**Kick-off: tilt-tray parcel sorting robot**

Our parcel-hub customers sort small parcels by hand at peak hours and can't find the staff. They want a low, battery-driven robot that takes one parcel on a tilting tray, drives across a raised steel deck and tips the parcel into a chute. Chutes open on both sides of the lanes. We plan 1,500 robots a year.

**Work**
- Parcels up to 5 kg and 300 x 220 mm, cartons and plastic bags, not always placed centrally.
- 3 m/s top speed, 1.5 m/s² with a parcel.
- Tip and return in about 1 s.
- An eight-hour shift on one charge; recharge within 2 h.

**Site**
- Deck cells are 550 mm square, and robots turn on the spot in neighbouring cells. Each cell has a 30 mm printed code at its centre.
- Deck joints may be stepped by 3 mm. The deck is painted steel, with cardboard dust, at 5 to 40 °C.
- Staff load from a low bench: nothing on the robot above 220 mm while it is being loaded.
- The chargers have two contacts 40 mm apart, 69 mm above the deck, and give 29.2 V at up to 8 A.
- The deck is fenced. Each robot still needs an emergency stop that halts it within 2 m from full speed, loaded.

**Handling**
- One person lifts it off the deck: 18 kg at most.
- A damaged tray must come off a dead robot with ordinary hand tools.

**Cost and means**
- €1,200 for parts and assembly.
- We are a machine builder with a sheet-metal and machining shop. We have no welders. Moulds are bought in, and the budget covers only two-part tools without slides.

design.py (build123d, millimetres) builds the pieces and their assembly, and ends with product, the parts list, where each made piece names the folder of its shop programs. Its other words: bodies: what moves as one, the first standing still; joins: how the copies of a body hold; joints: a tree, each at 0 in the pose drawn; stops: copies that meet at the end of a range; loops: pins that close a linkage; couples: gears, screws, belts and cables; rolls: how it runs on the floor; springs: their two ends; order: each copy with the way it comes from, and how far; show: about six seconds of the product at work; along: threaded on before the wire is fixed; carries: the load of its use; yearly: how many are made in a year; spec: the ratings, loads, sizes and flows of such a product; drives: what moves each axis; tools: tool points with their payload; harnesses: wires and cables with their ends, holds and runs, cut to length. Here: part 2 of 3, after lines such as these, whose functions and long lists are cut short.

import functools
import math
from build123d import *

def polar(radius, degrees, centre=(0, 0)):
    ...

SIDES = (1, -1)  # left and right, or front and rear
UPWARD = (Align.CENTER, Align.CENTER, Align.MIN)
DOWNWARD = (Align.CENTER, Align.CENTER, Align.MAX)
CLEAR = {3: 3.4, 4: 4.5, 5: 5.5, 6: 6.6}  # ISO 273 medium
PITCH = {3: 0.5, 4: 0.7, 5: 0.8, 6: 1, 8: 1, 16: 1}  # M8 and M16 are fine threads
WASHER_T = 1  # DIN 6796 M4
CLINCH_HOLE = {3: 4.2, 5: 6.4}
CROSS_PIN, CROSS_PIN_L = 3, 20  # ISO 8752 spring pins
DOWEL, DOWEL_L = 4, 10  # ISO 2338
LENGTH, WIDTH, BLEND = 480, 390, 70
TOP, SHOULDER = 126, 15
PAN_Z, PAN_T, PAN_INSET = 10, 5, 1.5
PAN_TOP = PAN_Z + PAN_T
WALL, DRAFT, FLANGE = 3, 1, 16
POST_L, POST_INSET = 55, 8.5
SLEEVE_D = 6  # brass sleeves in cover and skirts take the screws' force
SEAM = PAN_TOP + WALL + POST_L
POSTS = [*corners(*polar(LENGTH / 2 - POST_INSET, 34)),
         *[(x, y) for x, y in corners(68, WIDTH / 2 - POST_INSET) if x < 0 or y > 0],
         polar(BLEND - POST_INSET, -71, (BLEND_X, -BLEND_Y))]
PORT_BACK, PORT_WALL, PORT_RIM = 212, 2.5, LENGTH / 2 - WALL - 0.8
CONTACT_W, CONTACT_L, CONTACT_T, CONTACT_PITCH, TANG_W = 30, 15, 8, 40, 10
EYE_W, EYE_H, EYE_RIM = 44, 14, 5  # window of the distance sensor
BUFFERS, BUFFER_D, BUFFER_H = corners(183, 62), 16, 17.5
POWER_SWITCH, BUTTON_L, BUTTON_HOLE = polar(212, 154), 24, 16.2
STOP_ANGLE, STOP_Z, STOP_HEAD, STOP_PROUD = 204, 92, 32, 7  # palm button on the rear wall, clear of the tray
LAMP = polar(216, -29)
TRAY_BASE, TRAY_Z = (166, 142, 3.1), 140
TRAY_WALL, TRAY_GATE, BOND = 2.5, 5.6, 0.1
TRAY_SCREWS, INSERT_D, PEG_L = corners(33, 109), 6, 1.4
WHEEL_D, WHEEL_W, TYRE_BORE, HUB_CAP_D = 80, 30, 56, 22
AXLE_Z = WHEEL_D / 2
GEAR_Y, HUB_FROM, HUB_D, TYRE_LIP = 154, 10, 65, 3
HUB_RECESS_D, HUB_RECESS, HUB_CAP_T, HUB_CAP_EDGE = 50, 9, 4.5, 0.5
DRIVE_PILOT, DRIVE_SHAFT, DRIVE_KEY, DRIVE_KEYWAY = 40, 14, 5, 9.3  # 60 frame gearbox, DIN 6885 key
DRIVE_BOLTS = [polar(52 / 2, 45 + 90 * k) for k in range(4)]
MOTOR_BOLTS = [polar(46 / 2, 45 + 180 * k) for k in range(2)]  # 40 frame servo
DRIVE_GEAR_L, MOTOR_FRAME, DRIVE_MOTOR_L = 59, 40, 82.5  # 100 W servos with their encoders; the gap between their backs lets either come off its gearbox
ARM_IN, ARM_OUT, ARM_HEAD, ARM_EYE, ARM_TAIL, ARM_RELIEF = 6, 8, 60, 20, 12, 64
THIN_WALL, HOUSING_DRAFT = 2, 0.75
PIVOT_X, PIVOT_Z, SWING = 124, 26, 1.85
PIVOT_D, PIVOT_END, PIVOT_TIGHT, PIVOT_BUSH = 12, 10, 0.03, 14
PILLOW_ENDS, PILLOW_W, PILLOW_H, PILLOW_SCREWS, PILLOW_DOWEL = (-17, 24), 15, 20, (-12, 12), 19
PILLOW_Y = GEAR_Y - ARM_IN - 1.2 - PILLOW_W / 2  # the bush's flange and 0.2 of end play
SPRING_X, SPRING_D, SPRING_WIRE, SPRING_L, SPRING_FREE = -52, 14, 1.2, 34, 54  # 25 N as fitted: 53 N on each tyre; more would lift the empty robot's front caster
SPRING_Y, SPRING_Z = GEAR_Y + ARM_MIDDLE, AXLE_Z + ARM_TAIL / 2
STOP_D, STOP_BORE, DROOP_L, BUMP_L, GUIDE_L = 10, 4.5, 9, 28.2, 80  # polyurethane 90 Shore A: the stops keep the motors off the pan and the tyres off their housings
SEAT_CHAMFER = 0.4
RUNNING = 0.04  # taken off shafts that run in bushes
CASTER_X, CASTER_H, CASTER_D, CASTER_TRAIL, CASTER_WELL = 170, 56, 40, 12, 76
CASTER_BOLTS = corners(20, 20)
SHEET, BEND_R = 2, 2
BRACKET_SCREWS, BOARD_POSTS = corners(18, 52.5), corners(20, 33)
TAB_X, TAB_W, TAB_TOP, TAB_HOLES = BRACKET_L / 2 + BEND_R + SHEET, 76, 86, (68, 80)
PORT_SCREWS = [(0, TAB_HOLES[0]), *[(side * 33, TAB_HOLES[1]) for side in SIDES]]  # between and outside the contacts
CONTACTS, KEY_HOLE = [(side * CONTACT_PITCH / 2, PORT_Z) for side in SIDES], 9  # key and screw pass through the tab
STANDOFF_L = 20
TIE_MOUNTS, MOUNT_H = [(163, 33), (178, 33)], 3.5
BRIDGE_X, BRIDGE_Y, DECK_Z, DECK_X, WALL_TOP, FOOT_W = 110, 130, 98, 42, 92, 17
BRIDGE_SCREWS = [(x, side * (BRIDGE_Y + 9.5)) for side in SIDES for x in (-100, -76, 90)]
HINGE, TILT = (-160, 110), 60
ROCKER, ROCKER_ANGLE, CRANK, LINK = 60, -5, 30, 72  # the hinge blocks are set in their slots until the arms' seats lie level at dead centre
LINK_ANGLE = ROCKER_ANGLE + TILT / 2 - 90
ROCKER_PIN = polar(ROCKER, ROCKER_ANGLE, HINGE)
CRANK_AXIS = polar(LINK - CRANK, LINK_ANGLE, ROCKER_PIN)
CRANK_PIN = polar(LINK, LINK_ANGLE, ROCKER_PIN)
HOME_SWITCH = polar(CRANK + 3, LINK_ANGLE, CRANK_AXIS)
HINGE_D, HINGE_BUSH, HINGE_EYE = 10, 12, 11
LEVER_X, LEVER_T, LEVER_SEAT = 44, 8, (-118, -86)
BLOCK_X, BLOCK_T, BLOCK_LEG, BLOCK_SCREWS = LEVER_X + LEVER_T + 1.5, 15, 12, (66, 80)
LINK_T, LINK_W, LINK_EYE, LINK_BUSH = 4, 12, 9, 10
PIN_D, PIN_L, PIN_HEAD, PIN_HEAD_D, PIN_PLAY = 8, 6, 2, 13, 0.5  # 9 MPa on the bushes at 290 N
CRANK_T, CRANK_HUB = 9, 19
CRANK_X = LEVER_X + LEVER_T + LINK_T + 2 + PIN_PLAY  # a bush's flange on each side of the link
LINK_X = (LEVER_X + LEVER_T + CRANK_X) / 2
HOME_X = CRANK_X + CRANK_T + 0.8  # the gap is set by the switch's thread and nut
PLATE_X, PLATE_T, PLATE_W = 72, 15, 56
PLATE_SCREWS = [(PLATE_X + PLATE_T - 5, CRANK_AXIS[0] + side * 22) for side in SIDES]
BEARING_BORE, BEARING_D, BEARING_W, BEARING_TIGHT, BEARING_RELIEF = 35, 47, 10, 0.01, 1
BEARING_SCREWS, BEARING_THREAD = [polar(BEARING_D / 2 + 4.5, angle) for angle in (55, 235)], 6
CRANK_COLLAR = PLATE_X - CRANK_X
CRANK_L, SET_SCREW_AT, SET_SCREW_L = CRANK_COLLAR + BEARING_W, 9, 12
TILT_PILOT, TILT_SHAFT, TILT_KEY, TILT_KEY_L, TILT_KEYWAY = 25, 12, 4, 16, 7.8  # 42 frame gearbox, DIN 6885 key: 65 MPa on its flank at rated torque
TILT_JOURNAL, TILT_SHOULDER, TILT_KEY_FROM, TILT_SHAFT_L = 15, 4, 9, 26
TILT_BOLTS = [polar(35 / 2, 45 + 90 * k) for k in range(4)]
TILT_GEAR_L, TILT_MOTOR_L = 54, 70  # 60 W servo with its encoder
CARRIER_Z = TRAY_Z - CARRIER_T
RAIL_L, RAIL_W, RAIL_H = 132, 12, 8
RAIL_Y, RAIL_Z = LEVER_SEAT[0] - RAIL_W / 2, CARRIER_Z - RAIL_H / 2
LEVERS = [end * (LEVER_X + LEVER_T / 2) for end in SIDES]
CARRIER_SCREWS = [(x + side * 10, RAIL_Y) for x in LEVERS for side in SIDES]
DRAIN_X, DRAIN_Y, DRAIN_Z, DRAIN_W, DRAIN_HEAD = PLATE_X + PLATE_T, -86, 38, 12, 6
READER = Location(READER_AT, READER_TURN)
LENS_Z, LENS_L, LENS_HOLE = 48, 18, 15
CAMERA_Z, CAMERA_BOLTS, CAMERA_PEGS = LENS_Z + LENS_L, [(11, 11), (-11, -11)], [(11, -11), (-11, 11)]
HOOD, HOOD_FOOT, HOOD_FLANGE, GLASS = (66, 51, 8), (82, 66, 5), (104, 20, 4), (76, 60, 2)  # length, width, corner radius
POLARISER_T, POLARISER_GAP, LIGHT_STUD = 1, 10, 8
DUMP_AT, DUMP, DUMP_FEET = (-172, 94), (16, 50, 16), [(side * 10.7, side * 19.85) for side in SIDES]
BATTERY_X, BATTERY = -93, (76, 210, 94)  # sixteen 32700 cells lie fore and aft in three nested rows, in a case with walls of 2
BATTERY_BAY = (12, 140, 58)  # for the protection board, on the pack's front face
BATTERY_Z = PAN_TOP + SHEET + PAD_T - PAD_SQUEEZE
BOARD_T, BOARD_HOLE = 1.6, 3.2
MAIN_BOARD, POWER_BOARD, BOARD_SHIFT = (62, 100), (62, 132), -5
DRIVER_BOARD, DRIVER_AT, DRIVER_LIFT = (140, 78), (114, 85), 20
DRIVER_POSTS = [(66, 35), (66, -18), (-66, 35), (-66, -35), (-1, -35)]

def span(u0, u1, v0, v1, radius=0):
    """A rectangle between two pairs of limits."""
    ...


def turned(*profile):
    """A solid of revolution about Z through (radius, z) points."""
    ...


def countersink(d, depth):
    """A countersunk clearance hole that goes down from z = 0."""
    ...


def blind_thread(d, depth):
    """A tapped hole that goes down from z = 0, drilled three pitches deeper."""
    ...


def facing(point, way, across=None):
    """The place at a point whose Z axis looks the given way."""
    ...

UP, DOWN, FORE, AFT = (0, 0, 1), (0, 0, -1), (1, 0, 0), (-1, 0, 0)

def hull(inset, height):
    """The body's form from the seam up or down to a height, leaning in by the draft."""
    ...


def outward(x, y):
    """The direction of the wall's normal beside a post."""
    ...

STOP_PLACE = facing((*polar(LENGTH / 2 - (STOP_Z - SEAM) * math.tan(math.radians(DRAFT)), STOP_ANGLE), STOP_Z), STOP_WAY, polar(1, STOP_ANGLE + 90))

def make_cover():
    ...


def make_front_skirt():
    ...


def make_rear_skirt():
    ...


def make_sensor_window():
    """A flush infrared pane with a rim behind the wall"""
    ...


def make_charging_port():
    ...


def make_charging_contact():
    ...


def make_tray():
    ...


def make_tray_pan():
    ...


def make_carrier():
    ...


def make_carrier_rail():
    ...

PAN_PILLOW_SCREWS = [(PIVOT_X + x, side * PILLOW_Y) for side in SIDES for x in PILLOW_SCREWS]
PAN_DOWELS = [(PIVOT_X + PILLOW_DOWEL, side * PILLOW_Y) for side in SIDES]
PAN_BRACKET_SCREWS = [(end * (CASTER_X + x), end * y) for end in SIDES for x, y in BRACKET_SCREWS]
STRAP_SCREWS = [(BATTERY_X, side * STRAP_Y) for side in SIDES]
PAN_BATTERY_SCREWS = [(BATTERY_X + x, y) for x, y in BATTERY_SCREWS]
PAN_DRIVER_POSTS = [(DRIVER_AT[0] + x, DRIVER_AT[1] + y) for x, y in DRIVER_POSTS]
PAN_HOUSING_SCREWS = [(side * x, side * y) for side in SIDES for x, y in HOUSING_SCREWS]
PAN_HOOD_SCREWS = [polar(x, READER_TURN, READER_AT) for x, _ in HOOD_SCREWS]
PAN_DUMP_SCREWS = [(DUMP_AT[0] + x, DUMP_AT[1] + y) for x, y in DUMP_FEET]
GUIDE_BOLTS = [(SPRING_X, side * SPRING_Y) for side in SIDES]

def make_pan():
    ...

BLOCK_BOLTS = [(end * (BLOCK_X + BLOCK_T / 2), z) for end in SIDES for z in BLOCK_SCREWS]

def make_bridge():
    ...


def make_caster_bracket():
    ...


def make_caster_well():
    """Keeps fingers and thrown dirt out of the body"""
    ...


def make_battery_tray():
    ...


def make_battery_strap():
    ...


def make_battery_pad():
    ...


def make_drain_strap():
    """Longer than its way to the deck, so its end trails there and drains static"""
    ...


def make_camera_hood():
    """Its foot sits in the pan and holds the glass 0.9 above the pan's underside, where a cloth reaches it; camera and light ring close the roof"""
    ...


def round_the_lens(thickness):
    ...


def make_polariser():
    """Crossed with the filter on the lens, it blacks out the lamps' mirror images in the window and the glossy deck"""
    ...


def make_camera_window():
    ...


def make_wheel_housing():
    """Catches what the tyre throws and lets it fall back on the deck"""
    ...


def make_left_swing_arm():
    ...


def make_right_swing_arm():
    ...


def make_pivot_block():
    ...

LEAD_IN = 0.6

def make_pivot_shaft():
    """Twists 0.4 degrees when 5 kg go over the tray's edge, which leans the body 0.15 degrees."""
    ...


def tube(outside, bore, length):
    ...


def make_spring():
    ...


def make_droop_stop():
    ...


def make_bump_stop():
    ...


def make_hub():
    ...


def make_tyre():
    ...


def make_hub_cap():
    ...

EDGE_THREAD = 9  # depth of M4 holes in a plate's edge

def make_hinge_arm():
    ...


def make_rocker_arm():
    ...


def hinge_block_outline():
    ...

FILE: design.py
def make_hinge_block():
    with BuildPart() as block:
        extrude(hinge_block_outline(), amount=BLOCK_T)
        with Locations(HINGE):
            Hole(HINGE_BUSH / 2)  # H7
        chamfer([e for e in block.edges().filter_by(GeomType.CIRCLE) if e.is_closed], SEAT_CHAMFER)
        with Locations(*[facing((-BRIDGE_Y, z, BLOCK_T / 2), FORE) for z in BLOCK_SCREWS]):
            Hole(2.5, BLOCK_LEG)  # M5
    return block.part


SHAFT_GROOVE = (8, BLOCK_X + BLOCK_T + 0.4, 1.05)  # for DIN 6799 8: diameter, place, width
SHAFT_L = 2 * (BLOCK_X + BLOCK_T + 4.5)


def make_hinge_shaft():
    """Its two cross holes, drilled in one jig, space the arms and hold their seats in one plane."""
    groove_d, at, width = SHAFT_GROOVE
    with BuildPart() as shaft:
        Cylinder((HINGE_D - RUNNING) / 2, SHAFT_L)
        chamfer(shaft.edges().filter_by(GeomType.CIRCLE), LEAD_IN)
        with Locations((0, 0, at), (0, 0, -at - width)):
            add(tube(HINGE_D + 1, groove_d, width), mode=Mode.SUBTRACT)
        with Locations(*[facing((0, 0, x), (0, 1, 0)) for x in LEVERS]):
            Hole(CROSS_PIN / 2)
    return shaft.part


def crank_outline():
    lean = math.degrees(math.acos((CRANK_HUB - 8) / CRANK))
    with BuildSketch() as outline:
        with BuildLine():
            hub, tip = [polar(CRANK_HUB, s * lean) for s in SIDES], [polar(8, s * lean, (CRANK, 0)) for s in SIDES]
            ThreePointArc(hub[0], (-CRANK_HUB, 0), hub[1])
            Line(hub[1], tip[1])
            ThreePointArc(tip[1], (CRANK + 8, 0), tip[0])
            Line(tip[0], hub[0])
        make_face()
    return outline.sketch


def make_crank():
    with BuildPart() as crank:
        extrude(crank_outline(), amount=CRANK_T)
        Cylinder(CRANK_HUB, CRANK_COLLAR, align=UPWARD)
        Cylinder((BEARING_BORE + BEARING_TIGHT) / 2, CRANK_L, align=UPWARD)
        Hole(TILT_SHAFT / 2)  # H7
        chamfer(crank.edges().group_by(Axis.Z)[-1], SEAT_CHAMFER)
        extrude(span(0, TILT_KEYWAY, -TILT_KEY / 2, TILT_KEY / 2), amount=CRANK_L, mode=Mode.SUBTRACT)
        with Locations((CRANK, 0)):
            Hole(3)  # M6
        with Locations(facing((0, 0, SET_SCREW_AT), AFT)):
            Cylinder(2, CRANK_HUB + 1, align=UPWARD, mode=Mode.SUBTRACT)  # M4 set screw
    return crank.part


PLATE_ENDS = (PAN_TOP - CRANK_AXIS[1], DECK_Z - SHEET - CRANK_AXIS[1])
PLATE_SWITCH = (HOME_SWITCH[0] - CRANK_AXIS[0], HOME_SWITCH[1] - CRANK_AXIS[1])
PLATE_DRAIN = (DRAIN_Y - CRANK_AXIS[0], DRAIN_Z - CRANK_AXIS[1])
PLATE_FLOOR = BEARING_W + BEARING_RELIEF
PLATE_THREADS = [*[((y - CRANK_AXIS[0], end, x - PLATE_X), (0, way, 0), EDGE_THREAD) for x, y in PLATE_SCREWS for end, way in zip(PLATE_ENDS, (-1, 1))],
                 *[((*p, 0), DOWN, BEARING_THREAD) for p in BEARING_SCREWS], ((*PLATE_DRAIN, PLATE_T), UP, EDGE_THREAD)]  # M4: mouth, the way it looks, depth


def motor_plate_outline():
    return span(-PLATE_W / 2, PLATE_W / 2, *PLATE_ENDS, 2)


def make_motor_plate():
    with BuildPart() as plate:
        extrude(motor_plate_outline(), amount=PLATE_T)
        Hole(TILT_PILOT / 2)  # H7
        chamfer(plate.faces().sort_by(Axis.Z)[-1].inner_wires()[0].edges(), SEAT_CHAMFER)
        seat, shoulder = BEARING_D / 2, BEARING_D / 2 - BEARING_RELIEF
        add(turned((0, 0), (seat + SEAT_CHAMFER, 0), (seat, SEAT_CHAMFER), (seat, BEARING_W), (shoulder, BEARING_W), (shoulder, PLATE_FLOOR), (0, PLATE_FLOOR)), mode=Mode.SUBTRACT)
        with Locations(PLATE_SWITCH):
            Hole(4)  # M8 x 1
        with Locations(*[facing((*p, PLATE_FLOOR), DOWN) for p in TILT_BOLTS]):
            add(countersink(4, PLATE_T), mode=Mode.SUBTRACT)
        for at, way, depth in PLATE_THREADS:
            with Locations(facing(at, way)):
                add(blind_thread(4, depth), mode=Mode.SUBTRACT)
    return plate.part


LINK_EYES = [(0, 0), (LINK, 0)]


def link_outline():
    with BuildSketch() as outline:
        add(span(0, LINK, -LINK_W / 2, LINK_W / 2))
        with Locations(*LINK_EYES):
            Circle(LINK_EYE)
        fillet([v for v in outline.vertices() if abs(v.Y) > 1], 8)
    return outline.sketch


def make_link():
    with BuildPart() as link:
        extrude(link_outline(), amount=LINK_T)
        with Locations(*LINK_EYES):
            Hole(LINK_BUSH / 2)  # H7
        chamfer([e for e in link.edges().filter_by(GeomType.CIRCLE) if e.is_closed], SEAT_CHAMFER)
    return link.part


# ---------------------------------------------------------------- bare boards

def board(size, holes, shift=0):
    with BuildPart() as bare:
        with BuildSketch():
            with Locations((shift, 0)):
                RectangleRounded(*size, 3)
            with Locations(*holes):
                Circle(BOARD_HOLE / 2, mode=Mode.SUBTRACT)
        extrude(amount=BOARD_T)
    return bare.part


def make_main_board():
    return board(MAIN_BOARD, BOARD_POSTS, BOARD_SHIFT)


def make_power_board():
    return board(POWER_BOARD, BOARD_POSTS, -BOARD_SHIFT)


def make_driver_board():
    return board(DRIVER_BOARD, DRIVER_POSTS)


def make_light_ring():
    return round_the_lens(BOARD_T)


# ---------------------------------------------------------------- bought units

MOTOR_SHAFT, LEADS = 8, (17, 7)  # the leads' distance from the motor's back: phases, encoder
CLAMP_D, CLAMP_FROM, CLAMP_TO, CLAMP_SLIT = 22, 4, 12, 1  # the gearboxes' slit hub, from the motor's face
CLAMP_SCREW = facing((3.5, 7, (CLAMP_FROM + CLAMP_TO) / 2), FORE)  # M3 across the slit; at 1.3 Nm it grips about 2 Nm, against a motor's peak of 0.6


def gearbox(d, length, pilot, shaft, bolts, screw):
    """Ring-gear housing with its motor flange; the mounting face is z = 0."""
    with BuildPart() as case:
        Cylinder(d / 2, length - 12, align=DOWNWARD)
        Cylinder(pilot / 2 - 0.02, 3, align=UPWARD)
        chamfer(case.edges().sort_by(Axis.Z)[-1], 0.5)
        with BuildSketch(Plane.XY.offset(-length)):
            RectangleRounded(42, 42, 4)
        extrude(amount=12)
        add(turned((0, -length), (15, -length), (15, 18 - length), (d / 2 - 5, 18 - length), (d / 2 - 5, -14), (shaft / 2 + 0.02, -14), (shaft / 2 + 0.02, 3), (0, 3)), mode=Mode.SUBTRACT)
        with Locations(*bolts):
            Cylinder(screw / 2, 10, align=DOWNWARD, mode=Mode.SUBTRACT)
        with Locations(*[(*p, -length) for p in MOTOR_BOLTS]):
            Cylinder(2, 10, align=UPWARD, mode=Mode.SUBTRACT)
        with Locations(Pos(0, 0, -length) * CLAMP_SCREW):
            Cylinder(3.25, d / 2, align=UPWARD, mode=Mode.SUBTRACT)  # the way to the clamp hub's screw
    return case.part


def gearbox_output(d, length, journal, shoulder, shaft, end, key, key_from, key_l):
    """Planet carrier and keyed output shaft."""
    with BuildPart() as output:
        add(turned((0, 27 - length), (d / 2 - 6, 27 - length), (d / 2 - 6, -14.05), (journal / 2, -14.05), (journal / 2, shoulder),
                   (shaft / 2 - 0.01, shoulder), (shaft / 2 - 0.01, end - 0.5), (shaft / 2 - 0.5, end), (0, end)))
        with Locations(facing((shaft / 2 - 0.6 * key, 0, key_from + key_l / 2), FORE, UP)):
            add(parallel_key(key, key_l), mode=Mode.SUBTRACT)
    return output.part


def parallel_key(width, length):
    with BuildPart() as key:
        with BuildSketch():
            SlotOverall(length, width)
        extrude(amount=width)
    return key.part


def make_gearbox_input():
    """The sun gear with its clamp hub for the motor's shaft; z = 0 is the motor's face."""
    bore, r = MOTOR_SHAFT / 2, CLAMP_D / 2
    with BuildPart() as sun:
        add(turned((bore, CLAMP_FROM), (r, CLAMP_FROM), (r, CLAMP_TO), (7, CLAMP_TO), (7, 26.5), (0, 26.5), (0, 21), (bore, 21)))
        with BuildSketch(Plane.XZ):  # the slit, and the cut behind the jaw that lets it close
            add([span(-CLAMP_SLIT / 2, CLAMP_SLIT / 2, CLAMP_FROM, CLAMP_TO), span(-CLAMP_SLIT / 2, r, CLAMP_TO, CLAMP_TO + CLAMP_SLIT)])
        extrude(amount=-r, mode=Mode.SUBTRACT)
        with Locations(CLAMP_SCREW):
            Cylinder(3, r, align=UPWARD, mode=Mode.SUBTRACT)
            Cylinder(CLEAR[3] / 2, CLAMP_SCREW.position.X, align=DOWNWARD, mode=Mode.SUBTRACT)
            Hole(1.5)  # M3
    return sun.part


def make_drive_output():
    with BuildPart() as output:
        add(gearbox_output(60, DRIVE_GEAR_L, 17, HUB_FROM, DRIVE_SHAFT, 30, DRIVE_KEY, 12, 16))
        with Locations((0, 0, 30)):
            add(blind_thread(5, 13), mode=Mode.SUBTRACT)
    return output.part


def make_tilt_output():
    return gearbox_output(42, TILT_GEAR_L, TILT_JOURNAL, TILT_SHOULDER, TILT_SHAFT, TILT_SHAFT_L, TILT_KEY, TILT_KEY_FROM, TILT_KEY_L)


def bearing_ring(seat, way):
    """A ring of the crank's bearing, from its seat's radius to the balls' circle; the seals lie below its faces."""
    land, balls = seat + way * 1.8, (BEARING_BORE + BEARING_D) / 4 - way * 0.01
    half = [(seat, 0.3), (seat + way * 0.3, 0), (land, 0), (land, 0.3), (balls, 0.3)]
    return turned(*half, *[(r, BEARING_W - z) for r, z in half[::-1]])


def make_clamp_resistor():
    with BuildPart() as case:
        Box(*DUMP, align=UPWARD)
        chamfer(case.edges().filter_by(Axis.Y).group_by(Axis.Z)[-1], 3)
        with Locations(*DUMP_FEET):
            Box(8, 10, SHEET, align=UPWARD)
            Hole(BOARD_HOLE / 2)
        with Locations(*[(*p, SHEET) for p in DUMP_FEET]):
            Cylinder(3.2, DUMP[2], align=UPWARD, mode=Mode.SUBTRACT)
    return case.part


def motor(length):
    """Stator case with flange, encoder cap and two lead outlets toward +X; the face is z = 0."""
    with BuildPart() as case:
        with BuildSketch():
            RectangleRounded(MOTOR_FRAME, MOTOR_FRAME, 3)
        extrude(amount=-5)
        with BuildSketch() as body:
            Rectangle(MOTOR_FRAME, MOTOR_FRAME)
            chamfer(body.vertices(), 13)
        extrude(amount=-length)
        Cylinder(14.98, 2.5, align=UPWARD)
        with Locations(*[facing((MOTOR_FRAME / 2, 0, at - length), FORE) for at in LEADS]):
            Cylinder(4.5, 4, align=UPWARD)
        r = MOTOR_SHAFT / 2 + 0.02
        add(turned((0, 6 - length), (r, 6 - length), (r, 24 - length), (10.5, 24 - length), (10.5, -8), (r, -8), (r, 3), (0, 3)), mode=Mode.SUBTRACT)
        with Locations(*MOTOR_BOLTS):
            Hole(CLEAR[4] / 2)
    return case.part


def rotor(length):
    r = MOTOR_SHAFT / 2
    return turned((0, 7 - length), (r, 7 - length), (r, 24.05 - length), (10, 24.05 - length), (10, -8.05), (r, -8.05), (r, 19.5), (r - 0.5, 20), (0, 20))


CASTER_PLATE = 2.5


def make_caster_plate():
    under = CASTER_H - CASTER_PLATE
    with BuildPart() as plate:
        with BuildSketch(Plane.XY.offset(under)):
            RectangleRounded(52, 52, 5)
            with Locations(*CASTER_BOLTS):
                Circle(CLEAR[5] / 2, mode=Mode.SUBTRACT)
        extrude(amount=CASTER_PLATE)
        add(turned((0, 43), (8, 43), (8, 44.95), (5, 44.95), (5, 50), (19, 50), (19, under), (0, under)))
    return plate.part


def make_caster_fork():
    with BuildPart() as fork:
        with BuildSketch(Plane.XZ):
            Polygon((-CASTER_TRAIL - 7, CASTER_D / 2), (-CASTER_TRAIL + 6, CASTER_D / 2 - 3), (12, 42), (-17, 42), align=None)
            with Locations((-CASTER_TRAIL, CASTER_D / 2)):
                Circle(7.5)
        extrude(amount=2.9, both=True)
        add(turned((0, 41), (17, 41), (19, 44), (19, 49.98), (5.03, 49.98), (5.03, 45), (8.2, 45), (8.2, 42.8), (0, 42.8)))
        with Locations(facing((-CASTER_TRAIL, 0, CASTER_D / 2), (0, 1, 0))):
            Hole(3.03)
    return fork.part


def make_caster_wheel():
    half = [(3, 3), (CASTER_D / 2 - 1, 3), (CASTER_D / 2, 4), (CASTER_D / 2, 12.5), (CASTER_D / 2 - 1.5, 14), (14, 14), (13, 12), (5, 12), (5, 14), (0, 14)]
    return turned(*[(r, -z) for r, z in half[::-1]], *half)


def flanged_bush(bore, outside, flange, length):
    """The flange lies on z = 0, the sleeve, 0.08 over its seat, below it."""
    r = (outside + 0.08) / 2
    return turned((bore / 2, 1 - length), (r - 0.3, 1 - length), (r, 1.5 - length), (r, 0), (flange / 2, 0), (flange / 2, 1), (bore / 2, 1))


BATTERY_SOCKET = (-BATTERY[0] / 2, 82, 45)
BATTERY_DATA = (-BATTERY[0] / 2, -82, 55)
CAMERA_SOCKET, SENSOR_SOCKET = (17, 0, 8), (10, -9, TAB_TOP + 2)


def make_battery():
    with BuildPart() as pack:
        Box(*BATTERY, align=UPWARD)
        fillet(pack.edges(), 3)
        with Locations(((BATTERY[0] + BATTERY_BAY[0]) / 2, 0, BATTERY[2] / 2)):
            Box(*BATTERY_BAY)
        with Locations(BATTERY_SOCKET):
            Box(4, 24, 12)
        with Locations(BATTERY_DATA):
            Box(4, 14, 8)
    return pack.part


def make_camera():
    with BuildPart() as camera:
        with BuildSketch():
            RectangleRounded(30, 30, 2)
        extrude(amount=16)
        Cylinder(7, LENS_L, align=DOWNWARD)
        with Locations(facing(CAMERA_SOCKET, FORE)):
            Box(8.5, 5.5, 3, align=DOWNWARD)  # JST GH 4
        with Locations(*CAMERA_PEGS):
            Cylinder(1.5, 2, align=DOWNWARD)
        with Locations(*CAMERA_BOLTS):
            Cylinder(1.5, 8, align=UPWARD, mode=Mode.SUBTRACT)
    return camera.part


def make_distance_sensor():
    with BuildPart() as sensor:
        with BuildSketch(Plane.YZ):
            add(span(-18, 18, CASTER_H + 2, TAB_TOP, 3))
        extrude(amount=22)
        with Locations(SENSOR_SOCKET):
            Box(5.5, 11, 3, align=DOWNWARD)  # JST GH 6
        with Locations(*[facing((22, side * 9, SEAM - EYE_H / 2), FORE) for side in SIDES]):
            Cylinder(6, 9, align=UPWARD)
        with Locations(*[facing((0, 0, z), FORE) for z in TAB_HOLES]):
            Cylinder(1.5, 8, align=UPWARD, mode=Mode.SUBTRACT)
    return sensor.part


def make_home_switch():
    return turned((0, 0), (3.6, 0), (4, 0.4), (4, 26), (3, 27), (3, 30), (0, 30))


BUTTON_BODY = [(0, -BUTTON_L), (7, -BUTTON_L), (7, -12), (8, -12), (8, 0)]


def make_power_switch():
    return turned(*BUTTON_BODY, (9, 0), (9, 0.6), (8, 1.5), (6.2, 1.5), (6.2, 1.2), (0, 1.2))


def make_stop_button():
    with BuildPart() as button:
        add(turned(*BUTTON_BODY, (10, 0), (10, 3), (STOP_HEAD / 2, 3), (STOP_HEAD / 2, STOP_PROUD), (0, STOP_PROUD)))
        fillet(button.edges().filter_by(GeomType.CIRCLE).sort_by(Axis.Z)[-1], 3)
    return button.part


def make_lamp():
    with BuildPart() as lamp:
        Cylinder(2.5, 8.6, align=UPWARD)
        fillet(lamp.edges().sort_by(Axis.Z)[-1], 2.45)
        Cylinder(2.9, 1, align=UPWARD)
        with GridLocations(2.5, 0, 2, 1):
            Box(0.5, 0.5, 4, align=DOWNWARD)
    return lamp.part


def make_buffer():
    with BuildPart() as buffer:
        Cylinder(BUFFER_D / 2, BUFFER_H, align=UPWARD)
        fillet(buffer.edges().sort_by(Axis.Z)[-1], 5)
        Cylinder(2, 10, align=DOWNWARD)
    return buffer.part


AERIAL_ANGLE, AERIAL_Z = 14, 55


def make_aerial():
    with BuildPart() as film:
        add(hull(WALL + 0.05, PAN_TOP))
        add(hull(WALL + 0.65, PAN_TOP), mode=Mode.SUBTRACT)
        with Locations((LENGTH / 2, 0, AERIAL_Z)):
            Box(20, 34, 12, mode=Mode.INTERSECT)
    return film.part


# ---------------------------------------------------------------- standard parts

def hexagon(flats, length, bore=0):
    with BuildPart() as part:
        with BuildSketch():
            RegularPolygon(flats / 2, 6, major_radius=False)
            if bore:
                Circle(bore / 2, mode=Mode.SUBTRACT)
        extrude(amount=length)
    return part.part


def screw(d, length, head, key):
    """A screw with a hexagon socket; head is its profile from the shank to the axis."""
    top = head[-1][1]
    with BuildPart() as part:
        add(turned((0, -length), (0.38 * d, -length), (d / 2, 0.12 * d - length), *head))
        with Locations((0, 0, top - 0.42 * d)):
            add(hexagon(key, d), mode=Mode.SUBTRACT)
    return part.part


@functools.cache
def cap_screw(d, length):
    r, key = {3: (2.75, 2.5), 4: (3.5, 3), 5: (4.25, 4), 6: (5, 5)}[d]
    return screw(d, length, [(d / 2, 0), (r, 0), (r, 0.9 * d), (0.9 * r, d), (0, d)], key)


@functools.cache
def button_screw(d, length):
    r, h = 0.95 * d, 0.55 * d
    return screw(d, length, [(d / 2, 0), (r, 0), (r, 0.15 * h), (0.9 * r, 0.4 * h), (0.5 * r, h), (0, h)], (d + 1) / 2)

@functools.cache
def washer_screw(length):
    """An M4 button screw with a captive spring washer, which bears on z = 0."""
    with BuildPart() as part:
        add([Pos(0, 0, WASHER_T) * button_screw(4, length), tube(9, 3, WASHER_T)])
    return part.part


@functools.cache
def sunk_screw(d, length):
    return screw(d, length, [(d / 2, -0.62 * d), (1.12 * d, 0), (0, 0)], (d + 1) / 2)


def make_shoulder_screw():
    """Its shoulder bears on z = 0."""
    r, top = PIN_HEAD_D / 2, PIN_L + PIN_HEAD
    return screw(6, LEVER_T, [(3, 0), ((PIN_D - RUNNING) / 2, 0), ((PIN_D - RUNNING) / 2, PIN_L), (r, PIN_L), (r, top - 0.4), (r - 0.4, top), (0, top)], 4)


def set_screw(d, length):
    return screw(d, length, [(d / 2, 0), (0, 0)], d / 2)


def threaded_rod(d, length):
    return turned((0, -length), (0.38 * d, -length), (d / 2, 0.12 * d - length), (d / 2, 0), (0, 0))


def make_dowel():
    with BuildPart() as dowel:
        Cylinder(DOWEL / 2, DOWEL_L, align=UPWARD)
        chamfer(dowel.edges().filter_by(GeomType.CIRCLE), 0.4)
    return dowel.part


def make_spring_pin():
    with BuildPart() as pin:
        Cylinder(CROSS_PIN / 2, CROSS_PIN_L)
        chamfer(pin.edges().filter_by(GeomType.CIRCLE), 0.3)
        Hole(0.3 * CROSS_PIN)
    return pin.part


def make_tapping_screw():
    return turned((0, -9.5), (0.3, -9.5), (1.45, -7.2), (1.45, 0), (2.75, 0), (2.75, 1.4), (1.8, 2.4), (0, 2.4))


def clinch_nut(d):
    r, shank = 0.87 * d, CLINCH_HOLE[d] / 2
    return turned((d / 2, -0.9), (shank, -0.9), (shank, 0), (r, 0), (r, 2), (d / 2, 2))


def e_clip(groove, thickness):
    with BuildPart() as clip:
        add(tube(2 * groove, groove, thickness))
        extrude(span(0, 2 * groove, -0.4 * groove, 0.4 * groove), amount=thickness, mode=Mode.SUBTRACT)
    return clip.part


NUT_M5 = 4.7


def lock_nut(d):
    flats, body, height = {4: (7, 3.2, 5), 5: (8, NUT_M5, 6.2)}[d]
    with BuildPart() as nut:
        add([hexagon(flats, body, d), tube(flats - 0.5, d, height)])
    return nut.part


def make_post():
    with BuildPart() as post:
        add(hexagon(7, POST_L))
        with Locations((0, 0, 0), (0, 0, POST_L)):
            Cylinder(2, 24, mode=Mode.SUBTRACT)
    return post.part


def make_tie_mount():
    with BuildPart() as mount:
        Box(12.5, 12.5, 1, align=UPWARD)
        Box(4, 7, MOUNT_H, align=UPWARD)
        with Locations((0, 0, 1)):
            Box(5, 4, 1.5, align=UPWARD, mode=Mode.SUBTRACT)
    return mount.part


def hexagon_spacer(length, stud):
    with BuildPart() as spacer:
        add(hexagon(5.5, length))
        Cylinder(1.5, stud, align=DOWNWARD)
        with Locations((0, 0, length)):
            Cylinder(1.5, 7, align=DOWNWARD, mode=Mode.SUBTRACT)
    return spacer.part


# ---------------------------------------------------------------- places

def across(x, point=(0, 0), angle=0, way=1):
    """A place in a plane across the robot at x; its own X and Y are the robot's Y and Z."""
    return facing((x, *point), (way, 0, 0)) * Rot(0, 0, angle)


AXLES = [facing((0, side * GEAR_Y, AXLE_Z), (0, side, 0)) for side in SIDES]
ENDS = [Pos(end * CASTER_X, 0, 0) * Rot(0, 0, 90 - 90 * end) for end in SIDES]
TILT_FACE = across(PLATE_X + PLATE_T, CRANK_AXIS)
MOTOR_FACES = [*[axle * Pos(0, 0, -DRIVE_GEAR_L) for axle in AXLES], across(PLATE_X + PLATE_T + TILT_GEAR_L, CRANK_AXIS, way=-1)]
CRANK_PLACE = across(CRANK_X, CRANK_AXIS, LINK_ANGLE)
LINK_PLACE = across(LINK_X - LINK_T / 2, ROCKER_PIN, LINK_ANGLE)
BEARING_PLACE = across(PLATE_X, CRANK_AXIS)
CAP_Z = HUB_FROM + WHEEL_W - HUB_RECESS
BOARD_Z, LIGHT_Z, DRIVER_Z = CASTER_H + STANDOFF_L, CAMERA_Z - THIN_WALL, PAN_TOP + DRIVER_LIFT
POLARISER_Z = LIGHT_Z - BOARD_T - POLARISER_GAP
FLIP = Rot(180, 0, 0)

if __name__ == "__main__":
    pivot_block, spring, droop_stop, bump_stop, spring_pin = make_pivot_block(), make_spring(), make_droop_stop(), make_bump_stop(), make_spring_pin()
    hub, tyre, hub_cap, caster_bracket, hinge_block = make_hub(), make_tyre(), make_hub_cap(), make_caster_bracket(), make_hinge_block()
    contact, post, buffer, aerial = make_charging_contact(), make_post(), make_buffer(), make_aerial()
    drive_gearbox = gearbox(60, DRIVE_GEAR_L, DRIVE_PILOT, 17, DRIVE_BOLTS, 5)
    tilt_gearbox = gearbox(42, TILT_GEAR_L, TILT_PILOT, TILT_JOURNAL, TILT_BOLTS, 4)
    tilt_output, wheel_housing = make_tilt_output(), make_wheel_housing()
    assembly = Compound(children=[
        Pos(0, 0, PAN_Z) * make_pan(),  # Pan-1
        Pos(0, 0, 0) * make_cover(),  # Cover-1
        Pos(0, 0, 0) * make_front_skirt(),  # Front skirt-1
        Pos(0, 0, 0) * make_rear_skirt(),  # Rear skirt-1
        Pos(0, 0, 0) * make_sensor_window(),  # Sensor window-1
        *[Pos(*p, PAN_TOP + WALL) * Rot(0, 0, outward(*p) + 90) * post for p in POSTS],  # Post
        *[Pos(*p, z) * tube(SLEEVE_D, CLEAR[4], WALL) for z in (PAN_TOP, SEAM) for p in POSTS],  # Shell sleeve
        *[facing((*p, PAN_Z), DOWN) * sunk_screw(4, 16) for p in POSTS],  # Post screw
        *[Pos(*p, SEAM + WALL) * button_screw(4, 10) for p in POSTS],  # Cover screw
        *[Pos(*p, TOP) * buffer for p in BUFFERS],  # Buffer
        *[facing((*p, TOP - WALL), DOWN) * lock_nut(4) for p in BUFFERS],  # Buffer nut
        Pos(*POWER_SWITCH, TOP) * make_power_switch(),  # Power switch-1
        STOP_PLACE * make_stop_button(),  # Stop button-1
        facing((*POWER_SWITCH, TOP - WALL), DOWN) * hexagon(19, 3, 16),  # Button nut-1
        STOP_PLACE * Pos(0, 0, -WALL - 0.24) * FLIP * hexagon(19, 3, 16),  # Button nut-2
        Pos(*LAMP, TOP - WALL - 1) * make_lamp(),  # Lamp-1
        *[Rot(0, 0, side * AERIAL_ANGLE) * aerial for side in SIDES],  # Aerial
        *[Rot(0, 0, 90 - 90 * side) * wheel_housing for side in SIDES],  # Wheel housing

        Pos(0, 0, 0) * make_tray(),  # Tray-1
        Pos(0, 0, 0) * make_tray_pan(),  # Tray pan-1
        *[facing((*p, TRAY_Z), DOWN) * turned((2.5, -7), (3, -7), (3, 0), (2.5, 0)) for p in TRAY_SCREWS],  # Tray insert
        *[facing((*p, CARRIER_Z), DOWN) * cap_screw(5, 10) for p in TRAY_SCREWS],  # Tray screw
        Pos(0, 0, CARRIER_Z) * make_carrier(),  # Carrier-1
        *[Pos(*p, TRAY_Z) * sunk_screw(4, 12) for p in CARRIER_SCREWS],  # Carrier screw
        Pos(0, RAIL_Y, RAIL_Z) * make_carrier_rail(),  # Carrier rail-1
        *[facing((x, RAIL_Y - RAIL_W / 2, RAIL_Z), (0, -1, 0)) * cap_screw(4, 20) for x in LEVERS],  # Rail screw
        across(LEVER_X) * make_rocker_arm(),  # Rocker arm-1
        across(-LEVER_X - LEVER_T) * make_hinge_arm(),  # Hinge arm-1
        across(0, HINGE) * make_hinge_shaft(),  # Hinge shaft-1
        *[across(end * SHAFT_GROOVE[1], HINGE, -90 * end, end) * e_clip(8, 1) for end in SIDES],  # Shaft clip
        *[Pos(x, *HINGE) * spring_pin for x in LEVERS],  # Spring pin
        CRANK_PLACE * facing((-TILT_SHAFT / 2 - SET_SCREW_L, 0, SET_SCREW_AT), AFT) * set_screw(4, SET_SCREW_L),  # Set screw-1
        *[across(x) * hinge_block for x in (BLOCK_X, -BLOCK_X - BLOCK_T)],  # Hinge block
        *[across(end * BLOCK_X, HINGE, way=-end) * flanged_bush(HINGE_D, HINGE_BUSH, 18, 15) for end in SIDES],  # Hinge bush
        *[facing((x, SHEET - BRIDGE_Y, z), (0, 1, 0)) * button_screw(5, 12) for x, z in BLOCK_BOLTS],  # Block screw

        Pos(0, 0, 0) * make_bridge(),  # Bridge-1
        *[Pos(*p, PAN_TOP + SHEET) * clinch_nut(5) for p in BRIDGE_SCREWS],  # Bridge nut
        *[facing((*p, PAN_Z), DOWN) * sunk_screw(5, 10) for p in BRIDGE_SCREWS],  # Bridge screw
        across(PLATE_X, CRANK_AXIS) * make_motor_plate(),  # Motor plate-1
        *[Pos(*p, DECK_Z) * button_screw(4, 10) for p in PLATE_SCREWS],  # Deck screw
        *[facing((*p, PAN_Z), DOWN) * sunk_screw(4, 12) for p in PLATE_SCREWS],  # Plate screw
        TILT_FACE * FLIP * tilt_gearbox,  # Tilt gearbox-1
        TILT_FACE * Rot(0, 0, LINK_ANGLE) * FLIP * tilt_output,  # Tilt output-1
        MOTOR_FACES[2] * make_gearbox_input(),  # Tilt sun-1
        MOTOR_FACES[2] * motor(TILT_MOTOR_L),  # Tilt motor-1
        MOTOR_FACES[2] * rotor(TILT_MOTOR_L),  # Tilt rotor-1
        *[TILT_FACE * Pos(*p, PLATE_FLOOR - PLATE_T) * FLIP * sunk_screw(4, 12) for p in TILT_BOLTS],  # Tilt screw
        TILT_FACE * Rot(0, 0, LINK_ANGLE) * facing((TILT_SHAFT / 2 - 0.6 * TILT_KEY, 0, -TILT_KEY_FROM - TILT_KEY_L / 2), FORE, UP) * parallel_key(TILT_KEY, TILT_KEY_L),  # Crank key-1
        CRANK_PLACE * make_crank(),  # Crank-1
        BEARING_PLACE * bearing_ring(BEARING_D / 2, -1),  # Bearing outer ring-1
        BEARING_PLACE * bearing_ring(BEARING_BORE / 2, 1),  # Bearing inner ring-1
        *[BEARING_PLACE * Pos(*p, 0) * FLIP * tube(12, 4.3, 1) for p in BEARING_SCREWS],  # Bearing washer
        *[BEARING_PLACE * Pos(*p, -1) * FLIP * button_screw(4, 6) for p in BEARING_SCREWS],  # Bearing screw
        LINK_PLACE * make_link(),  # Link-1
        *[across(LINK_X + way * LINK_T / 2, pin, way=way) * flanged_bush(PIN_D, LINK_BUSH, 15, PIN_L - PIN_PLAY) for pin, way in ((ROCKER_PIN, -1), (CRANK_PIN, 1))],  # Link bush
        across(LEVER_X + LEVER_T, ROCKER_PIN) * make_shoulder_screw(),  # Link screw-1
        across(CRANK_X, CRANK_PIN, way=-1) * make_shoulder_screw(),  # Link screw-2
        across(HOME_X, HOME_SWITCH) * make_home_switch(),  # Home switch-1
        across(PLATE_X + PLATE_T, HOME_SWITCH) * hexagon(13, 4, 8),  # Switch nut-1

        AXLES[0] * make_left_swing_arm(),  # Left swing arm-1
        AXLES[1] * make_right_swing_arm(),  # Right swing arm-1
        facing((PIVOT_X, 0, PIVOT_Z), (0, 1, 0)) * make_pivot_shaft(),  # Pivot shaft-1
        *[Pos(PIVOT_X, side * SPRING_Y, PIVOT_Z) * spring_pin for side in SIDES],  # Spring pin
        *[Pos(PIVOT_X, side * PILLOW_Y, PAN_TOP) * pivot_block for side in SIDES],  # Pivot block
        *[facing((PIVOT_X, side * (PILLOW_Y + PILLOW_W / 2), PIVOT_Z), (0, side, 0)) * flanged_bush(PIVOT_D, PIVOT_BUSH, 20, 12) for side in SIDES],  # Pivot bush
        *[Pos(*p, PAN_TOP + PILLOW_H) * cap_screw(4, 25) for p in PAN_PILLOW_SCREWS],  # Pivot screw
        *[Pos(*p, PAN_Z) * make_dowel() for p in PAN_DOWELS],  # Dowel
        *[axle * drive_gearbox for axle in AXLES],  # Drive gearbox
        *[axle * make_drive_output() for axle in AXLES],  # Drive output
        *[face * make_gearbox_input() for face in MOTOR_FACES[:2]],  # Drive sun
        *[face * motor(DRIVE_MOTOR_L) for face in MOTOR_FACES[:2]],  # Drive motor
        *[face * rotor(DRIVE_MOTOR_L) for face in MOTOR_FACES[:2]],  # Drive rotor
        *[face * Pos(*p, -5) * FLIP * cap_screw(4, 12) for face in MOTOR_FACES for p in MOTOR_BOLTS],  # Motor screw
        *[face * CLAMP_SCREW * cap_screw(3, 8) for face in MOTOR_FACES],  # Clamp screw
        *[axle * Pos(*p, ARM_OUT) * sunk_screw(5, 16) for axle in AXLES for p in DRIVE_BOLTS],  # Gearbox screw
        *[axle * facing((DRIVE_SHAFT / 2 - 0.6 * DRIVE_KEY, 0, 20), FORE, UP) * parallel_key(DRIVE_KEY, 16) for axle in AXLES],  # Wheel key
        *[axle * Pos(0, 0, HUB_FROM) * hub for axle in AXLES],  # Hub
        *[axle * Pos(0, 0, HUB_FROM) * tyre for axle in AXLES],  # Tyre
        *[axle * Pos(0, 0, CAP_Z) * hub_cap for axle in AXLES],  # Hub cap
        *[axle * Pos(0, 0, CAP_Z + HUB_CAP_T) * sunk_screw(5, 16) for axle in AXLES],  # Hub screw
        *[Pos(*p, PAN_Z + GUIDE_L) * threaded_rod(5, GUIDE_L) for p in GUIDE_BOLTS],  # Guide bolt
        *[Pos(*p, PAN_TOP) * hexagon(8, NUT_M5, 5) for p in GUIDE_BOLTS],  # Guide nut
        *[Pos(*p, PAN_TOP + NUT_M5) * droop_stop for p in GUIDE_BOLTS],  # Droop stop
        *[Pos(*p, SPRING_Z + SPRING_L - BUMP_L) * bump_stop for p in GUIDE_BOLTS],  # Bump stop
        *[Pos(*p, SPRING_Z) * spring for p in GUIDE_BOLTS],  # Spring
        *[Pos(*p, SPRING_Z + SPRING_L) * tube(15, 5.3, 1.2) for p in GUIDE_BOLTS],  # Spring seat
        *[Pos(*p, SPRING_Z + SPRING_L + 1.2) * lock_nut(5) for p in GUIDE_BOLTS],  # Lock nut

        *[end * caster_bracket for end in ENDS],  # Caster bracket
        *[end * Pos(0, 0, PAN_Z) * make_caster_well() for end in ENDS],  # Caster well
        *[Pos(*p, PAN_TOP + SHEET) * washer_screw(8) for p in PAN_BRACKET_SCREWS + PAN_BATTERY_SCREWS + PAN_HOOD_SCREWS + PAN_HOUSING_SCREWS],  # Bracket screw
        *[end * Pos(*p, CASTER_H + SHEET) * clinch_nut(5) for end in ENDS for p in CASTER_BOLTS],  # Caster nut
        *[end * Pos(*p, CASTER_H - CASTER_PLATE) * FLIP * button_screw(5, 8) for end in ENDS for p in CASTER_BOLTS],  # Caster screw
        *[end * make_caster_plate() for end in ENDS],  # Caster plate
        *[Pos(end * CASTER_X, 0, 0) * make_caster_fork() for end in SIDES],  # Caster fork
        *[facing((end * CASTER_X - CASTER_TRAIL, 0, CASTER_D / 2), (0, 1, 0)) * make_caster_wheel() for end in SIDES],  # Caster wheel
        *[end * Pos(*p, CASTER_H) * tube(CLINCH_HOLE[3], 3, STANDOFF_L) for end in ENDS for p in BOARD_POSTS],  # Standoff
        *[Pos(*p, CASTER_H + SHEET) * make_tie_mount() for p in TIE_MOUNTS],  # Tie mount

        Pos(0, 0, 0) * make_charging_port(),  # Charging port-1
        *[facing((SHEET - CASTER_X - TAB_X, *p), FORE) * make_tapping_screw() for p in PORT_SCREWS],  # Port screw
        *[Pos(-PORT_BACK, y, z - CONTACT_T / 2) * contact for y, z in CONTACTS],  # Charging contact
        *[across(PORT_WALL - PORT_BACK, p) * tube(12, 4.3, 1) for p in CONTACTS],  # Contact washer
        *[across(PORT_WALL - PORT_BACK + 1, p) * button_screw(4, 10) for p in CONTACTS],  # Contact screw
        Pos(CASTER_X + TAB_X, 0, 0) * make_distance_sensor(),  # Distance sensor-1
        *[facing((CASTER_X + TAB_X - SHEET, 0, z), AFT) * cap_screw(3, 8) for z in TAB_HOLES],  # Sensor screw
        READER * make_camera_hood(),  # Camera hood-1
        READER * Pos(0, 0, CAMERA_Z) * make_camera(),  # Camera-1
        READER * Pos(0, 0, PAN_TOP - THIN_WALL - BOND - SHEET) * make_camera_window(),  # Camera window-1
        Pos(*DUMP_AT, PAN_TOP) * make_clamp_resistor(),  # Clamp resistor-1
        *[Pos(*p, PAN_TOP + SHEET) * cap_screw(3, 6) for p in PAN_DUMP_SCREWS],  # Resistor screw

        Pos(BATTERY_X, 0, PAN_TOP) * make_battery_tray(),  # Battery tray-1
        Pos(BATTERY_X, 0, PAN_TOP + SHEET) * make_battery_pad(),  # Battery pad-1
        Pos(BATTERY_X, 0, BATTERY_Z) * make_battery(),  # Battery-1
        Pos(BATTERY_X, 0, 0) * make_battery_strap(),  # Battery strap-1
        *[Pos(*p, PAN_TOP + 2 * SHEET) * washer_screw(10) for p in STRAP_SCREWS],  # Strap screw
        facing((DRAIN_X, DRAIN_Y, DRAIN_Z), FORE, DOWN) * make_drain_strap(),  # Drain strap-1
        across(DRAIN_X + SHEET, (DRAIN_Y, DRAIN_Z)) * washer_screw(10),  # Drain screw-1

        Pos(CASTER_X, 0, BOARD_Z) * make_main_board(),  # Main board-1
        Pos(-CASTER_X, 0, BOARD_Z) * make_power_board(),  # Power board-1
        Pos(*DRIVER_AT, DRIVER_Z) * make_driver_board(),  # Driver board-1
        READER * facing((0, 0, LIGHT_Z), DOWN) * make_light_ring(),  # Light ring-1
        *[READER * facing((*p, LIGHT_Z - BOARD_T), DOWN) * hexagon_spacer(POLARISER_GAP, LIGHT_STUD) for p in CAMERA_BOLTS],  # Light spacer
        READER * facing((0, 0, POLARISER_Z), DOWN) * make_polariser(),  # Polariser-1
        *[READER * facing((*p, POLARISER_Z - POLARISER_T), DOWN) * cap_screw(3, 6) for p in CAMERA_BOLTS],  # Light screw
        *[Pos(*p, PAN_TOP) * hexagon_spacer(DRIVER_LIFT, PAN_T) for p in PAN_DRIVER_POSTS],  # Board spacer
        *[end * Pos(*p, BOARD_Z + BOARD_T) * cap_screw(3, 6) for end in ENDS for p in BOARD_POSTS],  # Board screw
        *[Pos(*p, DRIVER_Z + BOARD_T) * cap_screw(3, 6) for p in PAN_DRIVER_POSTS],  # Board screw
    ])


# ---------------------------------------------------------------- product

def copies(name, last, first=1):
    return [f"{name}-{n}" for n in range(first, last + 1)]


def made(name, material, finish):
    return {name: {"folder": name.lower().replace(" ", "_"), "material": material, "finish": finish}}


def unit(name, material, finish, grams, *threads):
    return {"bought": name, "material": material, "finish": finish, "grams": grams, **({"threads": list(threads)} if threads else {})}


def thread(d, start, end, male=False):
    return {"male": male, "d": d, "pitch": PITCH[d], "from": list(start), "to": list(end)}


def gearbox_threads(bolts, d, length):
    return [*[thread(d, (*p, 0), (*p, -10)) for p in bolts], *[thread(4, (*p, -length), (*p, 10 - length)) for p in MOTOR_BOLTS]]


def put(names, way=None, travel=30):
    return {"put": [names] if isinstance(names, str) else names, **({"from": list(way), "travel": travel} if way else {})}


def group(name, *steps):
    return {"group": name, "steps": list(steps)}


YELLOW, BLACK, BLACK_COAT = "#fbb334 plastic", "#17181a plastic", "#121212 paint"
BLACK_ANODISED = "#1a1b1d anodised"
ALLOY, STEEL, STAINLESS = "aluminium 6061-T6", "steel C45", "stainless steel 303"
DRIVE_MOTOR = "brushless servo motor 40 frame 24 V 100 W 3000 rpm 0.32 Nm with Hall sensors and 1000-line encoder"
DRIVE_GEARBOX = "planetary gearbox 60 frame 4:1, output in two sealed ball bearings"
TILT_MOTOR = "brushless servo motor 40 frame 24 V 60 W 3000 rpm 0.19 Nm with Hall sensors and 1000-line encoder"
TILT_GEARBOX = "planetary gearbox 42 frame 50:1, two stages, output in two sealed ball bearings"
CASTER = "twin-wheel swivel castor 40 mm, polyurethane, ball swivel, 40 kg"
CRANK_BEARING = f"double-row angular contact ball bearing 3807-2RS {BEARING_BORE} x {BEARING_D} x {BEARING_W}"
CLAMP_THREAD = thread(3, *[(x, CLAMP_SCREW.position.Y, CLAMP_SCREW.position.Z) for x in (-CLAMP_SLIT / 2, -7)])

PIECES = {
    **made("Tray", "ABS", YELLOW), **made("Tray pan", "ABS", YELLOW),
    **made("Cover", "PC-ABS", BLACK), **made("Front skirt", "PC-ABS", BLACK), **made("Rear skirt", "PC-ABS", BLACK),
    **made("Charging port", "PC-ABS V0", "#0c0c0d plastic"), **made("Sensor window", "PC", BLACK),
    **made("Charging contact", "brass C260", "nickel"), **made("Polariser", "acrylic", "#4a4c50 plastic"),  # polarising film laminated in acrylic
    **made("Pan", ALLOY, BLACK_COAT), **made("Carrier", ALLOY, BLACK_ANODISED), **made("Carrier rail", ALLOY, BLACK_ANODISED),
    **made("Bridge", "structural steel S355", "zinc steel"), **made("Caster bracket", "steel DC01", "zinc steel"),
    **made("Battery tray", "aluminium 5052-H32", "aluminium"), **made("Battery strap", "aluminium 5052-H32", "aluminium"),
    **made("Battery pad", "foam", "black foam"), **made("Drain strap", "rubber EPDM", "black conductive rubber"),  # the carbon-filled grade, under 1 kilohm cm
    **made("Left swing arm", ALLOY, "aluminium"), **made("Right swing arm", ALLOY, "aluminium"),
    **made("Pivot block", ALLOY, "aluminium"), **made("Pivot shaft", STAINLESS, "stainless steel"),
    **made("Spring", "spring steel", "blackened steel"), **made("Droop stop", "TPU", "black rubber"), **made("Bump stop", "TPU", "black rubber"),
    **made("Hub", ALLOY, BLACK_ANODISED), **made("Tyre", "TPU", "#9a9c9c plastic"), **made("Hub cap", ALLOY, "aluminium"),
    **made("Motor plate", ALLOY, "aluminium"), **made("Crank", "structural steel S355", "blackened steel"), **made("Link", "structural steel S355", "blackened steel"),
    **made("Hinge block", ALLOY, "aluminium"), **made("Hinge shaft", STAINLESS, "stainless steel"),
    **made("Hinge arm", ALLOY, BLACK_ANODISED), **made("Rocker arm", ALLOY, BLACK_ANODISED),
    **made("Main board", "FR4", "green"), **made("Power board", "FR4", "green"), **made("Driver board", "FR4", "green"), **made("Light ring", "FR4", "white"),
    **made("Caster well", "aluminium 6063-T6", "aluminium"), **made("Camera hood", "PC-ABS", BLACK), **made("Wheel housing", "PC-ABS", BLACK),

    "Drive motor": unit(DRIVE_MOTOR, ALLOY, "#2a2c30 paint", 410), "Drive rotor": unit(DRIVE_MOTOR, STEEL, "steel", 110),
    "Drive gearbox": unit(DRIVE_GEARBOX, STEEL, "steel", 540, *gearbox_threads(DRIVE_BOLTS, 5, DRIVE_GEAR_L)),
    "Drive output": unit(DRIVE_GEARBOX, STEEL, "steel", 290, thread(5, (0, 0, 30), (0, 0, 17))), "Drive sun": unit(DRIVE_GEARBOX, STEEL, "steel", 25, CLAMP_THREAD),
    "Tilt motor": unit(TILT_MOTOR, ALLOY, "#2a2c30 paint", 370), "Tilt rotor": unit(TILT_MOTOR, STEEL, "steel", 80),
    "Tilt gearbox": unit(TILT_GEARBOX, STEEL, "steel", 280, *gearbox_threads(TILT_BOLTS, 4, TILT_GEAR_L)),
    "Tilt output": unit(TILT_GEARBOX, STEEL, "steel", 100), "Tilt sun": unit(TILT_GEARBOX, STEEL, "steel", 25, CLAMP_THREAD),
    "Caster plate": unit(CASTER, "steel DC01", "zinc steel", 85), "Caster fork": unit(CASTER, "steel DC01", "zinc steel", 95), "Caster wheel": unit(CASTER, "PA6", "#8c8e8e plastic", 50),
    "Link screw": unit(f"low-head shoulder screw {PIN_D} x {PIN_L}, M6 x {LEVER_T}, hardened and ground", "alloy steel 42CrMo4", "blackened steel", 6, thread(6, (0, 0, 0), (0, 0, -LEVER_T), True)),
    "Bearing outer ring": unit(CRANK_BEARING, "bearing steel 100Cr6", "steel", 23), "Bearing inner ring": unit(CRANK_BEARING, "bearing steel 100Cr6", "steel", 17),
    "Clamp resistor": unit("aluminium-housed braking resistor 5 ohm, 50 W size, with leads and built-in thermal fuse 110 C 10 A", ALLOY, "#b8923a anodised", 35),
    "Pivot bush": unit("flanged polymer plain bearing 12 x 14 x 12", "PA6", "#4a4a48 plastic", 1),
    "Link bush": unit("flanged polymer plain bearing 8 x 10 x 5.5", "PA6", "#4a4a48 plastic", 0.4),
    "Hinge bush": unit("flanged polymer plain bearing 10 x 12 x 15", "PA6", "#4a4a48 plastic", 1),
    "Battery": unit("lithium iron phosphate battery pack 8S2P 25.6 V 12 Ah with protection board, thermistor and CAN", "ABS V0", "#24508f plastic", 2800),
    "Camera": unit("global-shutter code-reading camera 5 V 1.5 W, serial, 90 degree M12 lens with polarising filter", ALLOY, "#303236 paint", 45, *[thread(3, (*p, 0), (*p, 8)) for p in CAMERA_BOLTS]),
    "Camera window": unit(f"anti-reflection coated glass pane {GLASS[0]} x {GLASS[1]} x {SHEET}", "glass", "clear", 23),
    "Distance sensor": unit("infrared time-of-flight distance sensor 8 m 5 V 0.4 W", "ABS", "black plastic", 16, *[thread(3, (0, 0, z), (8, 0, z)) for z in TAB_HOLES]),
    "Home switch": unit("inductive proximity sensor M8 x 30, 2 mm, NPN, 10 to 30 V", "stainless steel 304", "stainless steel", 12, thread(8, (0, 0, 0), (0, 0, 26), True)),
    "Power switch": unit("latching push switch 16 mm, flush, 36 V 3 A", ALLOY, "black paint", 12, thread(16, (0, 0, 0), (0, 0, -12), True)),
    "Stop button": unit("latching stop switch 16 mm with low 32 mm mushroom head, normally closed, 36 V 3 A", "PA6", "black plastic", 14, thread(16, (0, 0, 0), (0, 0, -12), True)),
    "Button nut": unit("panel nut M16 x 1", "brass C360", "nickel", 3, thread(16, (0, 0, 0), (0, 0, 3))),
    "Lamp": {"bought": "LED 5", "finish": "#2a3fb0 plastic"},
    "Aerial": unit("adhesive film aerial 2.4 GHz 34 x 12", "PET", "black plastic", 1),
    "Tie mount": unit("self-adhesive cable tie mount 12.5 x 12.5", "PA6", "white plastic", 0.3),
    "Buffer": unit("rubber buffer 16 mm, domed, stud M4 x 10", "rubber NR", "black rubber", 7, thread(4, (0, 0, 0), (0, 0, -10), True)),
    "Post": unit("hexagon spacer M4 x 55, female both ends", "free-cutting steel 11SMnPb30", "zinc steel", 16, thread(4, (0, 0, 0), (0, 0, 12)), thread(4, (0, 0, POST_L), (0, 0, POST_L - 12))),
    **{name: unit(f"hexagon spacer M3 x {length}, male and female", "brass C360", "brass", grams, thread(3, (0, 0, 0), (0, 0, -stud), True), thread(3, (0, 0, length), (0, 0, length - 7)))
       for name, length, stud, grams in (("Board spacer", DRIVER_LIFT, PAN_T, 4), ("Light spacer", POLARISER_GAP, LIGHT_STUD, 2))},
    "Wheel key": unit("parallel key DIN 6885 A 5 x 5 x 16", STEEL, "steel", 3), "Crank key": unit(f"parallel key DIN 6885 A {TILT_KEY} x {TILT_KEY} x {TILT_KEY_L}", STEEL, "steel", 2),
    "Spring pin": unit(f"spring pin ISO 8752 {CROSS_PIN} x {CROSS_PIN_L}", "spring steel", "blackened steel", 0.7),

    "Shell sleeve": unit(f"knurled compression limiter for M4, {SLEEVE_D} x {WALL}", "brass C360", "brass", 0.3),
    "Bearing washer": unit("large washer ISO 7093 M4, steel", "steel DC01", "zinc steel", 0.8),
    "Spring seat": unit("large washer ISO 7093 M5", "steel DC01", "zinc steel", 1.5), "Contact washer": unit("large washer ISO 7093 M4", "brass C260", "nickel", 0.8),
    **{name: unit(f"button screw M4 x {length} with captive spring washer DIN 6796", "bolt steel 23MnB4", "zinc steel", 1.7, thread(4, (0, 0, 0), (0, 0, WASHER_T - length), True))
       for name, length in (("Bracket screw", 8), ("Strap screw", 10), ("Drain screw", 10))},
    "Hub screw": {"bought": "ISO10642 M5x16", "finish": "zinc steel"},
    "Cover screw": {"bought": "ISO7380 M4x10", "finish": "blackened steel"},
    **{name: {"bought": size} for size, names in {
        "ISO10642 M4x12": ["Carrier screw", "Plate screw", "Tilt screw"], "ISO10642 M4x16": ["Post screw"],
        "ISO10642 M5x10": ["Bridge screw"], "ISO10642 M5x16": ["Gearbox screw"], f"ROD M5x{GUIDE_L}": ["Guide bolt"],
        "ISO7380 M4x10": ["Deck screw", "Contact screw"], "ISO7380 M4x6": ["Bearing screw"], "ISO4762 M4x20": ["Rail screw"], "ISO4762 M4x25": ["Pivot screw"],
        "ISO7380 M5x8": ["Caster screw"], "ISO7380 M5x12": ["Block screw"],
        "ISO4762 M3x6": ["Board screw", "Light screw", "Resistor screw"], "ISO4762 M3x8": ["Sensor screw", "Clamp screw"], "ISO4762 M4x12": ["Motor screw"],
        "ISO4762 M5x10": ["Tray screw"], f"ISO4026 M4x{SET_SCREW_L}": ["Set screw"], "TAPPING 2.9x9.5": ["Port screw"],
        "ISO10511 M4": ["Buffer nut"], "ISO4032 M5": ["Guide nut"], "ISO7040 M5": ["Lock nut"], "ISO4035 M8x1": ["Switch nut"],
        "CLINCH M5": ["Bridge nut", "Caster nut"], "STANDOFF M3x20": ["Standoff"], "INSERT M5x7": ["Tray insert"],
        f"ISO2338 {DOWEL}x{DOWEL_L}": ["Dowel"], "DIN6799 8": ["Shaft clip"],
    }.items() for name in names},
}

DRIVE_SIDES = list(zip((1, 2), SIDES, ("left", "right")))
CASTER_ENDS = list(zip((1, 2), SIDES, ("front", "rear")))
DRIVE_RATIO, TILT_RATIO = 4, 50

BODIES = {
    "chassis": ["Pan-1"],
    "tray": ["Tray-1", "Tray pan-1", "Carrier-1", "Carrier rail-1", "Rocker arm-1", "Hinge arm-1", "Hinge shaft-1", "Link screw-1",
             *copies("Tray insert", 4), *copies("Tray screw", 4), *copies("Carrier screw", 4), *copies("Rail screw", 2), *copies("Shaft clip", 2), *copies("Spring pin", 2)],
    "crank": ["Crank-1", "Bearing inner ring-1", "Tilt output-1", "Crank key-1", "Set screw-1", "Link screw-2"],
    "link": ["Link-1", *copies("Link bush", 2)],
    "tilt rotor": ["Tilt rotor-1", "Tilt sun-1", "Clamp screw-3"],
    "swing axle": ["Pivot shaft-1", "Left swing arm-1", "Right swing arm-1", *copies("Spring pin", 4, 3),
                   *copies("Drive gearbox", 2), *copies("Drive motor", 2), *copies("Motor screw", 4), *copies("Gearbox screw", 8)],
}
JOINTS = [
    {"name": "tilt crank", "type": "hinge", "on": "chassis", "moves": "crank", "at": [PLATE_X + PLATE_T, *CRANK_AXIS], "axis": FORE},
    {"name": "tray tilt", "type": "hinge", "on": "chassis", "moves": "tray", "at": [0, *HINGE], "axis": FORE, "range": [0, TILT]},
    {"name": "link", "type": "hinge", "on": "crank", "moves": "link", "at": [LINK_X, *CRANK_PIN], "axis": FORE},
    {"name": "tilt rotor", "type": "hinge", "on": "chassis", "moves": "tilt rotor", "at": list(MOTOR_FACES[2].position), "axis": FORE},
    {"name": "swing axle", "type": "hinge", "on": "chassis", "moves": "swing axle", "at": [PIVOT_X, 0, PIVOT_Z], "axis": [0, 1, 0], "range": [-SWING, SWING]},  # 4 into a dip, 4 over a bump
]
COUPLES = [{"follows": "tilt rotor", "drive": "tilt crank", "ratio": TILT_RATIO, "between": ["Tilt sun-1", "Tilt output-1"], "unit": True}]
# 0.19 Nm x 50 x 0.8; tipping a 5 kg parcel in a one-second turn asks 4.7 Nm of the crank
# The tray's weight closes it, so the driver allows only 2 Nm in the closing direction; the encoder parks the crank within a degree of dead centre
DRIVES = [{"joint": "tilt crank", "by": ["Tilt motor-1", "Tilt rotor-1"], "rated": 7.5, "peak": 15, "speed": 360, "brake": False}]
